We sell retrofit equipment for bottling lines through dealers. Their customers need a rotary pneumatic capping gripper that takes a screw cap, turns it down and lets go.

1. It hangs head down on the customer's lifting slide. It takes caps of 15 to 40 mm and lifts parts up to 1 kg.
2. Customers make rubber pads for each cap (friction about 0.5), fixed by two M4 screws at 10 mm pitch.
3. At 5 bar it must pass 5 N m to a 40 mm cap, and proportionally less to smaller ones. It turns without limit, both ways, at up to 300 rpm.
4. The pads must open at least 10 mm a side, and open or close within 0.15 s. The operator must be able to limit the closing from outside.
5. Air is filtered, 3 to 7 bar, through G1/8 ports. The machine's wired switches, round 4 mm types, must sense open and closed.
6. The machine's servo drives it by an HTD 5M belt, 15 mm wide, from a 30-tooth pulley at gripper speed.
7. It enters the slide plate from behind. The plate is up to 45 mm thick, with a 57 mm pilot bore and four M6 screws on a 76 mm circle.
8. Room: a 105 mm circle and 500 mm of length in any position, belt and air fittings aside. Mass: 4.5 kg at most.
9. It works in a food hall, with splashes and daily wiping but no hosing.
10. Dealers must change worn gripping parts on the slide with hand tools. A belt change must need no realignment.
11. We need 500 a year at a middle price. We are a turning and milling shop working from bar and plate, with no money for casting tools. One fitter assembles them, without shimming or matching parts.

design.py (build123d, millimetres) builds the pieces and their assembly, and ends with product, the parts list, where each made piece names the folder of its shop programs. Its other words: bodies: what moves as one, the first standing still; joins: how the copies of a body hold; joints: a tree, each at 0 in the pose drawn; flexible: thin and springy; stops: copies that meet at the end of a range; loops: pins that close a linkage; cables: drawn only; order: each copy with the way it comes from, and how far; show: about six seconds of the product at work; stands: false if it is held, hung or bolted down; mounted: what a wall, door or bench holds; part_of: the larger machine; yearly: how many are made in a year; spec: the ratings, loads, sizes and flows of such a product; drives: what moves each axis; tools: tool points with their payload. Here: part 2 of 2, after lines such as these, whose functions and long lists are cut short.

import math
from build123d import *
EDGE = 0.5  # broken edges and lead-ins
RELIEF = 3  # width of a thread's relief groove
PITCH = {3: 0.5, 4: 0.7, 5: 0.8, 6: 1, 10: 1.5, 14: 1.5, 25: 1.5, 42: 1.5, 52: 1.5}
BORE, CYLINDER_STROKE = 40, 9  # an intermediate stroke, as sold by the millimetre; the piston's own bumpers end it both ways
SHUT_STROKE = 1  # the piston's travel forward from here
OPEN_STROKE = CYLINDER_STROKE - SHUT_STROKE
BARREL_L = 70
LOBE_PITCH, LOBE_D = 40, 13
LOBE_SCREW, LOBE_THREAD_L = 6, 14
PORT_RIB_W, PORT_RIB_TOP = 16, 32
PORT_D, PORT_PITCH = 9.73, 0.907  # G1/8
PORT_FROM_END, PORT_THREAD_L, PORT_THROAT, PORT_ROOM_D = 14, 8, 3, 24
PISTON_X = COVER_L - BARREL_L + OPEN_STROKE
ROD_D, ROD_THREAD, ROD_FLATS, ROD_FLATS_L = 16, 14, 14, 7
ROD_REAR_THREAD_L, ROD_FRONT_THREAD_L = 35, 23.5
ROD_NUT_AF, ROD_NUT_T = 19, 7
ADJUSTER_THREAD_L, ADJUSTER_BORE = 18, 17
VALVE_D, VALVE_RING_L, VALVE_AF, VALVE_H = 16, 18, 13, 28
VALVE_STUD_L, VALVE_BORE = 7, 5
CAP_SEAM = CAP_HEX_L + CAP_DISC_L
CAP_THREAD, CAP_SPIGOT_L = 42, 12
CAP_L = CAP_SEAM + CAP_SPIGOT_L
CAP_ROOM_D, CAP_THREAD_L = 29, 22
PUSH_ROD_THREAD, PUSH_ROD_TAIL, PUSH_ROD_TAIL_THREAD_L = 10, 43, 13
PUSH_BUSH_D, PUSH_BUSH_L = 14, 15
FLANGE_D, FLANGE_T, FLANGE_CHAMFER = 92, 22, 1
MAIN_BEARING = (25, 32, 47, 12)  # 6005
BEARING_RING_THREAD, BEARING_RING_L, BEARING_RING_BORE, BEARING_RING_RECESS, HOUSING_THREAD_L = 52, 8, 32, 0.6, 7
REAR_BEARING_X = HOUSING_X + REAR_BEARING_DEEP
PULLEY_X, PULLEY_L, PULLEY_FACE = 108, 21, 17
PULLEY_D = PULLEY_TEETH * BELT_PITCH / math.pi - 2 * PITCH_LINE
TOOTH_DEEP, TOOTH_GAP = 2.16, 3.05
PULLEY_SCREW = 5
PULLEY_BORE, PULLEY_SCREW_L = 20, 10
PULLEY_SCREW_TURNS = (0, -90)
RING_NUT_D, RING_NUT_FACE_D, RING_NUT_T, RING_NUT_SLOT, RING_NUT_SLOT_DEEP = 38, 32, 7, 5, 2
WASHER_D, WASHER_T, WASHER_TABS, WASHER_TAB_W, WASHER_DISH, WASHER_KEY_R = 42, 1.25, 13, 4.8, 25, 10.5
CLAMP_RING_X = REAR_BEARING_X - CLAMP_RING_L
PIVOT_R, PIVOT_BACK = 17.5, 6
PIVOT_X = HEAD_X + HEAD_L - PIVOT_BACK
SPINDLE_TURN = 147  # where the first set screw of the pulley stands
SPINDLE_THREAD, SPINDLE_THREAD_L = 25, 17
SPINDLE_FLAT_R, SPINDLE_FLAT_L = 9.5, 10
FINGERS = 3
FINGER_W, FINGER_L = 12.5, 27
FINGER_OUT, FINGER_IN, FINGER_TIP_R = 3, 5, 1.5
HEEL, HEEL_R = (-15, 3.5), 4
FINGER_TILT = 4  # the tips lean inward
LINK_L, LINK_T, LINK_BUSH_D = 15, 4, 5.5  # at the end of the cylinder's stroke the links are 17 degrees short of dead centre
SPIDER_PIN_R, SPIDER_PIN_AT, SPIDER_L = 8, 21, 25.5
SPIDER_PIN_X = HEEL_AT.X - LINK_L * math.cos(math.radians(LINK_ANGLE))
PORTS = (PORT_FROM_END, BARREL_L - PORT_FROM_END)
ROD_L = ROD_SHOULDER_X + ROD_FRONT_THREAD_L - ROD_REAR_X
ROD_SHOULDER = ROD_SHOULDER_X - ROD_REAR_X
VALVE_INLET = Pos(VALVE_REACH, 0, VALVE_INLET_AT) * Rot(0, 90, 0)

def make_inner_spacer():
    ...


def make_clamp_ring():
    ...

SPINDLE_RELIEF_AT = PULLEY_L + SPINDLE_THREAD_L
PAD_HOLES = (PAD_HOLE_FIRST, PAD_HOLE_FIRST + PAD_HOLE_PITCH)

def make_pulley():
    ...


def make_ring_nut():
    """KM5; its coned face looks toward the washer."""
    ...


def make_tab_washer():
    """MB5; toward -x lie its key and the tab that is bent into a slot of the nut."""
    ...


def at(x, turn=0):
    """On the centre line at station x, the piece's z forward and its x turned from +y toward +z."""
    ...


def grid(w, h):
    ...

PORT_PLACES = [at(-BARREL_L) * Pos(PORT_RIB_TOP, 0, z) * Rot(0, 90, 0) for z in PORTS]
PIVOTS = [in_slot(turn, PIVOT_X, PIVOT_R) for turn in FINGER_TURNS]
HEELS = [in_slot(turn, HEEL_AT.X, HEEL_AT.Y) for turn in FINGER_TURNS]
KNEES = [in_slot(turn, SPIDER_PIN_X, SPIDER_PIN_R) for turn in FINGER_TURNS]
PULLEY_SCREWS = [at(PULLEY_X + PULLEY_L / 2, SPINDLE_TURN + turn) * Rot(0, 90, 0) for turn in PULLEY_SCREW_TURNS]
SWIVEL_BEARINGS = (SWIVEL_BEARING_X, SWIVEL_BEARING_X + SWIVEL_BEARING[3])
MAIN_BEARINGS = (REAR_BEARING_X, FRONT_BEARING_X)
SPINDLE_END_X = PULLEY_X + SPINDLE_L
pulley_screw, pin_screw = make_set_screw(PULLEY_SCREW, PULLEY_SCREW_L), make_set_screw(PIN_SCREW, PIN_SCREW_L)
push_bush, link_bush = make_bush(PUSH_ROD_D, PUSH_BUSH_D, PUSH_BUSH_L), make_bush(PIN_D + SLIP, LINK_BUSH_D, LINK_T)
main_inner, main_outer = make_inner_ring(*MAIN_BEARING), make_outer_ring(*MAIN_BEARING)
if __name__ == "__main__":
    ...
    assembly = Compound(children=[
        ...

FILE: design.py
        *[at(x) * push_bush for x in (PULLEY_X, SPINDLE_END_X - PUSH_BUSH_L)],  # Push rod bush
        *[at(x) * main_inner for x in MAIN_BEARINGS],  # Spindle bearing inner ring
        at(REAR_BEARING_X + MAIN_BEARING[3]) * make_inner_spacer(),  # Inner spacer-1
        at(CLAMP_RING_X) * make_clamp_ring(),  # Clamp ring-1
        at(CLAMP_RING_X - WASHER_T, SPINDLE_TURN) * make_tab_washer(),  # Tab washer-1
        at(CLAMP_RING_X - WASHER_T - RING_NUT_T, SPINDLE_TURN) * make_ring_nut(),  # Ring nut-1
        at(PULLEY_X, SPINDLE_TURN) * make_pulley(),  # Pulley-1
        *[place * Pos(0, 0, SPINDLE_FLAT_R + PULLEY_SCREW_L) * pulley_screw for place in PULLEY_SCREWS],  # Pulley set screw
    ])


# ---------------------------------------------------------------- product

def made(folder, material, finish, *threads):
    return {"folder": folder, "material": material, "finish": finish, **({"threads": list(threads)} if threads else {})}


def bought(name, material, finish, grams, *threads):
    return {"bought": name, "material": material, "finish": finish, "grams": grams, **({"threads": list(threads)} if threads else {})}


def thread(male, d, start, end):
    return {"male": male, "d": d, "pitch": PITCH[d], "from": [0, 0, start], "to": [0, 0, end]}


def tapped(d, pitch, mouth, deep):
    """A tapped hole of a bought part; the mouth's z points out of it."""
    return {"male": False, "d": d, "pitch": pitch, "from": point(mouth), "to": point(mouth * Pos(0, 0, -deep))}


def copies(name, *numbers):
    return [f"{name}-{n}" for n in numbers]


def point(place):
    return list(place.position)


def way(place, sign=1):
    return list(place.z_axis.direction * sign)


def put(names, side, travel):
    return {"put": [names] if isinstance(names, str) else names, "from": side, "travel": travel}


def linkage(stroke):
    """How far finger and link have turned when the push rod has moved forward by stroke."""
    def angles(knee_x):
        reach, arm = Vector(knee_x - PIVOT_X, SPIDER_PIN_R - PIVOT_R), Vector(*HEEL).length
        heel = math.atan2(reach.Y, reach.X) - math.acos((arm**2 + reach.length**2 - LINK_L**2) / (2 * arm * reach.length))
        return heel, math.atan2(arm * math.sin(heel) - reach.Y, arm * math.cos(heel) - reach.X)
    return [math.degrees(b - a) for a, b in zip(angles(SPIDER_PIN_X), angles(SPIDER_PIN_X + stroke))]


def thrust(bar):
    return math.pi / 4 * (BORE**2 - ROD_D**2) * bar / 10


def finger_torque(stroke, bar):
    """N mm at each of the three fingers, before friction."""
    step = 0.001
    return thrust(bar) / FINGERS * step / math.radians(linkage(stroke - step)[0] - linkage(stroke)[0])


FRONT, REAR = [1, 0, 0], [-1, 0, 0]
EACH = range(1, FINGERS + 1)
STROKE = [-OPEN_STROKE, SHUT_STROKE]
(FINGER_OPEN, LINK_OPEN), (FINGER_SHUT, LINK_SHUT) = [[round(angle, 2) for angle in linkage(stroke)] for stroke in STROKE]
RATED_BAR, TOP_BAR, SPINDLE_TORQUE = 5, 7, 5
PAD_FORCE = round(finger_torque(SHUT_STROKE, TOP_BAR) / PAD_HOLES[1])  # the most that a finger presses, at its outer hole
CYLINDER = "compact air cylinder 40 x 9, double acting, through rod 16, adjustable stroke, with magnet and bumpers, rod ends M14x1.5, ports G1/8"
ADJUSTER = "stroke adjusting nut M14x1.5 with polyurethane buffer, as supplied with the cylinder"
SWIVEL_BEARING_NAME = "deep groove ball bearing 6300-2RS, 10 x 35 x 11"
BUSH_STRIP = "mild steel strip with sintered bronze and PTFE lining"

product = {
    "name": "Rotary pneumatic capping gripper",
    "yearly": 500,
    "part_of": "capping machine",
    "stands": False,
    "mounted": ["Housing-1"],
    "pieces": {
        "Plate": made("plate", "aluminium 6061-T6", "blasted aluminium"),
        "Standoff": made("standoff", "stainless steel 303", "polished stainless steel"),
        "Housing": made("housing", "aluminium 6061-T6", "blasted aluminium", thread(False, BEARING_RING_THREAD, 0, HOUSING_THREAD_L)),
        "Bearing ring": made("bearing_ring", "aluminium 6061-T6", "anodised aluminium", thread(True, BEARING_RING_THREAD, BEARING_RING_L, 0)),
        "Inner spacer": made("inner_spacer", "steel C45", "blackened steel"),
        "Clamp ring": made("clamp_ring", "steel C45", "matt nickel"),
        "Swivel cap": made("swivel_cap", "aluminium 7075-T6", "polished aluminium", thread(False, ROD_THREAD, 0, CAP_THREAD_L), thread(True, CAP_THREAD, CAP_L, CAP_SEAM + RELIEF)),
        "Swivel body": made("swivel_body", "aluminium 7075-T6", "polished aluminium", thread(False, CAP_THREAD, 0, CAP_SPIGOT_L)),
        "Collar": made("collar", "stainless steel 303", "stainless steel"),
        "Push rod": made("push_rod", "steel C45", "chrome", thread(True, PUSH_ROD_THREAD, 0, PUSH_ROD_TAIL_THREAD_L)),
        # The spindle's bearing and bush seats are masked; the sizes of its pilots and thread hold after plating
        "Spindle": made("spindle", "alloy steel 42CrMo4", "matt nickel", thread(True, SPINDLE_THREAD, PULLEY_L, SPINDLE_RELIEF_AT)),
        "Head": made("head", "steel C45", "chrome"),
        "Spider": made("spider", "alloy steel 42CrMo4", "matt nickel"),
        "Link": made("link", "alloy steel 42CrMo4", "matt nickel"),
        "Finger": made("finger", "alloy steel 42CrMo4", "matt nickel"),
        "Cylinder barrel": bought(CYLINDER, "aluminium", "anodised aluminium", 310,
                                  *[tapped(LOBE_SCREW, PITCH[LOBE_SCREW], end * place, LOBE_THREAD_L) for end in (Rot(180, 0, 0), Pos(0, 0, BARREL_L)) for place in grid(LOBE_PITCH, LOBE_PITCH)],
                                  *[tapped(PORT_D, PORT_PITCH, Pos(PORT_RIB_TOP, 0, z) * Rot(0, 90, 0), PORT_THREAD_L) for z in PORTS]),
        "Piston": bought(CYLINDER, "steel", "chrome", 290, thread(True, ROD_THREAD, 0, ROD_REAR_THREAD_L), thread(True, ROD_THREAD, ROD_L, ROD_SHOULDER)),
        "Adjusting nut": bought(ADJUSTER, "aluminium", "#8d8f95 anodised aluminium", 33, thread(False, ROD_THREAD, 0, ADJUSTER_THREAD_L)),
        "Adjuster buffer": bought(ADJUSTER, "polyurethane rubber", "black rubber", 2),
        "Check valve": bought("piloted check valve with hand vent, G1/8 stud and inlet, for a 4 mm pilot tube", "brass", "matt nickel", 50,
                              {**tapped(PORT_D, PORT_PITCH, Pos(0, 0, -VALVE_STUD_L) * Rot(180, 0, 0), VALVE_STUD_L), "male": True},
                              tapped(PORT_D, PORT_PITCH, VALVE_INLET, PORT_THREAD_L)),
        # All four bearings are sealed and greased, on k5 journals, the spindle's in H7 bores; the seats are drawn at their nominal sizes
        "Spindle bearing inner ring": {"bought": "BEARING 6005", "grams": 24},
        "Spindle bearing outer ring": {"bought": "BEARING 6005", "grams": 56},
        "Swivel bearing inner ring": bought(SWIVEL_BEARING_NAME, "bearing steel", "steel", 13),
        "Swivel bearing outer ring": bought(SWIVEL_BEARING_NAME, "bearing steel", "steel", 40),
        "Swivel O-ring": {"bought": "ORING 35x2", "material": "rubber NBR"},
        "Wave washer": {**bought("wave spring washer for bearing 6204, 46.6 x 39.2 x 0.6, 90 N", "spring steel", "bright steel", 2.3), "flexible": True},
        "Cage screw": {"bought": "ISO4762 M5x20", "finish": "matt nickel"},
        "Cylinder screw": {"bought": "ISO4762 M6x20", "finish": "matt nickel"},
        "Head screw": {"bought": "ISO4762 M5x40", "finish": "matt nickel"},
        "Spider screw": {"bought": "ISO4762 M4x12", "finish": "matt nickel"},
        "Pulley set screw": {"bought": "ISO4026 M5x10", "finish": "matt nickel"},
        "Pivot set screw": {"bought": "ISO4026 M3x4", "finish": "matt nickel"},
        "Swivel nut": {"bought": "ISO7040 M10"},
        "Push rod bush": bought("wrapped composite bush 12 x 14 x 15", BUSH_STRIP, "bronze", 4.6),
        "Link bush": bought("wrapped composite bush 4 x 5.5 x 4", BUSH_STRIP, "tin-plated steel", 0.34),  # it bears 2240 N; a link carries 850 at most
        "Rod nut": bought("cylinder rod nut M14x1.5, 19 across flats, 7 high", "steel", "zinc steel", 9, thread(False, ROD_THREAD, 0, ROD_NUT_T)),
        "Ring nut": bought("slotted lock nut KM5, M25x1.5, DIN 981, stainless", "stainless steel", "stainless steel", 28, thread(False, SPINDLE_THREAD, 0, RING_NUT_T)),
        "Tab washer": bought("tab washer MB5, DIN 5406, stainless", "stainless steel", "stainless steel", 6),
        "Pivot pin": bought("hardened dowel pin 4 m6 x 24, steel, ISO 8734", "hardened steel, 60 HRC", "ground steel", 2.4),
        **{name: bought("hardened dowel pin 4 h6 x 12, steel", "hardened steel, 60 HRC", "ground steel", 1.18) for name in ("Spider pin", "Heel pin", "Head dowel")},
        "Pulley": bought("timing pulley HTD 5M, 30 teeth, 15 mm belt, no hub, bore 20", "aluminium 6061", "aluminium", 78, *[
            tapped(PULLEY_SCREW, PITCH[PULLEY_SCREW], Rot(0, 0, turn) * Pos(PULLEY_D / 2 - TOOTH_DEEP, 0, PULLEY_L / 2) * Rot(0, 90, 0), (PULLEY_D - PULLEY_BORE) / 2 - TOOTH_DEEP)
            for turn in PULLEY_SCREW_TURNS]),
    },
    "bodies": {
        "frame": ["Housing-1"],
        "piston": ["Piston-1", "Adjusting nut-1", "Adjuster buffer-1", *copies("Rod nut", 1, 2), "Swivel cap-1", "Swivel body-1",
                   *copies("Swivel O-ring", 1, 2), *copies("Swivel bearing outer ring", 1, 2)],
        "spindle": ["Spindle-1", *copies("Push rod bush", 1, 2), *copies("Spindle bearing inner ring", 1, 2), "Inner spacer-1", "Clamp ring-1", "Tab washer-1", "Ring nut-1",
                    "Pulley-1", *copies("Pulley set screw", 1, 2), "Head-1", "Head dowel-1", *copies("Head screw", *EACH), *copies("Pivot pin", *EACH), *copies("Pivot set screw", *EACH)],
        "push rod": ["Push rod-1", "Collar-1", *copies("Swivel bearing inner ring", 1, 2), "Swivel nut-1", "Spider-1", "Spider screw-1", *copies("Spider pin", *EACH)],
        **{f"finger {n}": [f"Finger-{n}", f"Heel pin-{n}"] for n in EACH},
        **{f"link {n}": [f"Link-{n}", *copies("Link bush", 2 * n - 1, 2 * n)] for n in EACH},
    },
    # The bearing ring, the swivel cap, the spider and head screws and all set screws go in with medium threadlocker; they are listed as plain threads
    # The pressed pins can't work out either: the head's slots shut in the linkage's, and the spindle's blind slot the dowel.
    "joins": [
        *[[f"Push rod bush-{n}", "Spindle-1", "press"] for n in (1, 2)],
        *[[bush, f"Link-{n}", "press"] for n in EACH for bush in copies("Link bush", 2 * n - 1, 2 * n)],
        ["Head dowel-1", "Head-1", "press"],
        *[[f"Spider pin-{n}", "Spider-1", "press"] for n in EACH],
        *[[f"Heel pin-{n}", f"Finger-{n}", "press"] for n in EACH],
    ],
    # The ranges are the cylinder's whole stroke. Screwed forward, the adjusting nut shortens the closing stroke; backed off, it can't lengthen it.
    "joints": [
        {"name": "grip", "type": "slide", "on": "frame", "moves": "piston", "at": point(at(PISTON_X)), "axis": FRONT, "range": STROKE},
        {"name": "spin", "type": "hinge", "on": "frame", "moves": "spindle", "at": point(at(REAR_BEARING_X)), "axis": FRONT},
        {"name": "push", "type": "slide", "on": "spindle", "moves": "push rod", "at": point(at(PULLEY_X)), "axis": FRONT, "range": STROKE},
        *[{"name": f"finger {n}", "type": "hinge", "on": "spindle", "moves": f"finger {n}", "at": point(place), "axis": way(place), "range": [FINGER_SHUT, FINGER_OPEN]} for n, place in zip(EACH, PIVOTS)],
        *[{"name": f"link {n}", "type": "hinge", "on": "push rod", "moves": f"link {n}", "at": point(place), "axis": way(place), "range": [LINK_OPEN, LINK_SHUT]} for n, place in zip(EACH, KNEES)],
    ],
    "loops": [
        {"between": ["push rod", "piston"], "at": point(at(SWIVEL_BEARINGS[1])), "axis": FRONT},
        *[{"between": [f"link {n}", f"finger {n}"], "at": point(place), "axis": way(place)} for n, place in zip(EACH, HEELS)],
    ],
    "stops": [
        *[{"joint": "grip", "at": end, "between": ["Piston-1", "Cylinder barrel-1"]} for end in STROKE],
        {"joint": "push", "at": -OPEN_STROKE, "between": ["Spider-1", "Head-1"]},
    ],
    # The spindle has no drive of its own: the capping machine's servo turns the pulley by a 15 mm HTD 5M belt, to 5 N m and 300 rpm.
    # The belt leaves through a long side of the cage, to a pulley no larger than this one. The machine guards belt, adjuster and fingers.
    # The cylinder's forces are area times pressure; its seals take about a tenth of them
    "drives": [{"joint": "grip", "by": ["Cylinder barrel-1", "Piston-1"], "rated": round(thrust(RATED_BAR)), "peak": round(thrust(TOP_BAR)), "speed": 100, "brake": False}],
    "tools": [{"on": "Head-1", "at": point(at(PIVOT_X + FINGER_L)), "payload_kg": 1}],
    # Supply: filtered air, 3 to 7 bar, from the machine's throttled 5/2 valve, which must stay at closing when air or power fails.
    # The check valve's G1/8 inlet, at the rear port, closes the fingers; the front G1/8 port opens them, and a tube from its line works the check valve's pilot.
    # The gripper has no electric part and no lead; the piston's magnet works the machine's 24 V switches in the barrel's grooves.
    "cables": [],
    "order": [
        {"put": ["Housing-1"]},
        put("Wave washer-1", FRONT, 25),
        {"group": "rotor", "steps": [
            {"put": ["Spindle-1"]},
            put("Push rod bush-1", REAR, 20),
            put("Push rod bush-2", FRONT, 20),
            put(["Spindle bearing outer ring-2", "Spindle bearing inner ring-2"], REAR, 120),  # pressed by its inner ring
            put("Inner spacer-1", REAR, 110),
        ]},
        put("@rotor", FRONT, 125),
        put(["Spindle bearing outer ring-1", "Spindle bearing inner ring-1"], REAR, 70),  # pressed by both rings, with the spindle standing on its flange
        put("Bearing ring-1", REAR, 55),
        put("Clamp ring-1", REAR, 55),
        put("Tab washer-1", REAR, 45),  # its tab is bent once the nut is tight, but is drawn bent
        put("Ring nut-1", REAR, 45),
        put("Pulley-1", REAR, 30),
        *[put(f"Pulley set screw-{n}", way(place), 25) for n, place in zip((1, 2), PULLEY_SCREWS)],
        {"group": "head", "steps": [{"put": ["Head-1"]}, put("Head dowel-1", REAR, 25)]},
        put("@head", FRONT, 20),
        put(copies("Head screw", *EACH), FRONT, 80),
        {"group": "rod", "steps": [
            {"put": ["Push rod-1"]},
            put("Collar-1", REAR, 50),
            {"group": "swivel", "steps": [
                {"put": ["Swivel body-1"]},
                *[put(f"Swivel O-ring-{n}", REAR, 35) for n in (2, 1)],
                *[put([f"Swivel bearing outer ring-{n}", f"Swivel bearing inner ring-{n}"], REAR, 40) for n in (2, 1)],  # greased outside
            ]},
            put("@swivel", REAR, 45),
            put("Swivel nut-1", REAR, 25),  # drawn up to 3.5 kN
            put("Swivel cap-1", REAR, 25),
        ]},
        put("@rod", REAR, 160),
        {"group": "jaws", "steps": [
            {"put": ["Spider-1"]},
            *[step for n, place in zip(EACH, KNEES) for step in (
                {"group": f"link {n}", "steps": [{"put": [f"Link-{n}"]}, put(copies("Link bush", 2 * n - 1, 2 * n), way(place), 10)]},
                put(f"@link {n}", FRONT, 20),
                put(f"Spider pin-{n}", way(place), 25))],
            *[step for n, place in zip(EACH, HEELS) for step in (put(f"Finger-{n}", FRONT, 20), put(f"Heel pin-{n}", way(place), 20))],
        ]},
        # The slots and the fingers' eyes are filled with food-grade EP grease (NSF H1), and greased again through the open slots every million grips.
        # Worn jaws come out at the front, on the machine, once the pivot pins and the spider screw are out.
        put("@jaws", FRONT, 55),
        put("Spider screw-1", FRONT, 80),
        *[put(f"Pivot pin-{n}", way(place), 40) for n, place in zip(EACH, PIVOTS)],
        put(copies("Pivot set screw", *EACH), FRONT, 30),
        put(copies("Standoff", 1, 2, 3, 4), REAR, 130),
        put(copies("Cage screw", 1, 2, 3, 4), FRONT, 40),
        {"group": "cylinder", "steps": [
            {"put": ["Cylinder barrel-1", "Piston-1"]},
            put("Plate-1", FRONT, 50),
            put(copies("Cylinder screw", 1, 2, 3, 4), FRONT, 40),
            put("Rod nut-2", FRONT, 30),
        ]},
        # The machine's belt goes in here; to change it, the cylinder and its plate come off, and the standoffs' seats locate them again.
        put("@cylinder", REAR, 40),  # the swivel is spun onto the rod and tightened against the rod nut
        put(copies("Cage screw", 5, 6, 7, 8), REAR, 100),  # all eight are tightened to 4 N m
        put(["Adjusting nut-1", "Adjuster buffer-1"], REAR, 55),
        put("Rod nut-1", REAR, 15),
        put("Check valve-1", way(PORT_PLACES[0]), 25),
    ],
    "show": [
        {"move": {"grip": -OPEN_STROKE}, "seconds": 0.8},
        {"move": {"grip": SHUT_STROKE}, "seconds": 0.8},
        {"move": {"spin": 720}, "seconds": 3},
        {"move": {"grip": -OPEN_STROKE}, "seconds": 0.8},
        {"move": {"grip": 0}, "seconds": 0.6},
    ],
    "spec": {
        "size": [444.5, FLANGE_D / 2 + PORT_RIB_TOP + VALVE_H, FLANGE_D],
        "grams": 3800,
        "mates": [["Cylinder barrel-1", "G1/8"], ["Check valve-1", "G1/8"], ["Housing-1", "PCD 76"], ["Housing-1", "M6"]],
        # At 5 bar, before friction, each finger gives 1.4 N m wide open, 5.2 when parallel, 7.7 as it stands and 9.3 at the stop; only the stroke's last millimetre is rated at 7.
        # Seals and pins take a fifth of that. The user's pads are made to the cap and are squeezed home in that last millimetre, with 6.1 to 7.4 N m.
        # The pad drawing, still to be made, must set the grip 30 to 35 mm from the pivots: level with the outer holes, the pads would open too little.
        # Rubber pads (friction 0.5) then pass the spindle's 5 N m to a cap of 40 mm.
        "work": [{"drive": "grip", "by": "fluid", "out": "finger 1", "travel": travel, "newtons": torque, "rated": round(thrust(RATED_BAR))}
                 for travel, torque in ((math.floor(FINGER_OPEN - FINGER_SHUT), 1000), (round(-FINGER_SHUT, 1), 7000))],
        "flows": [{"of": "air", "bar": TOP_BAR, "in": point(port * Pos(0, 0, -1)), "out": point(at(z - BARREL_L) * Pos((PORT_ROOM_D + ROD_D) / 4, 0)), "bore": PORT_THROAT - EDGE}
                  for port, z in zip((PORT_PLACES[0] * VALVE_INLET, PORT_PLACES[1]), PORTS)],
        "loads": [{"in": "Cylinder barrel-1", "bar": TOP_BAR}, {"joint": "spin", "newton_metres": SPINDLE_TORQUE},
                  {"on": "Finger-1", "newtons": PAD_FORCE, "way": list(PIVOTS[0].y_axis.direction), "at": point(PIVOTS[0] * Rot(0, 0, -FINGER_TILT) * Pos(PAD_HOLES[1], -FINGER_IN))}],
    },
}
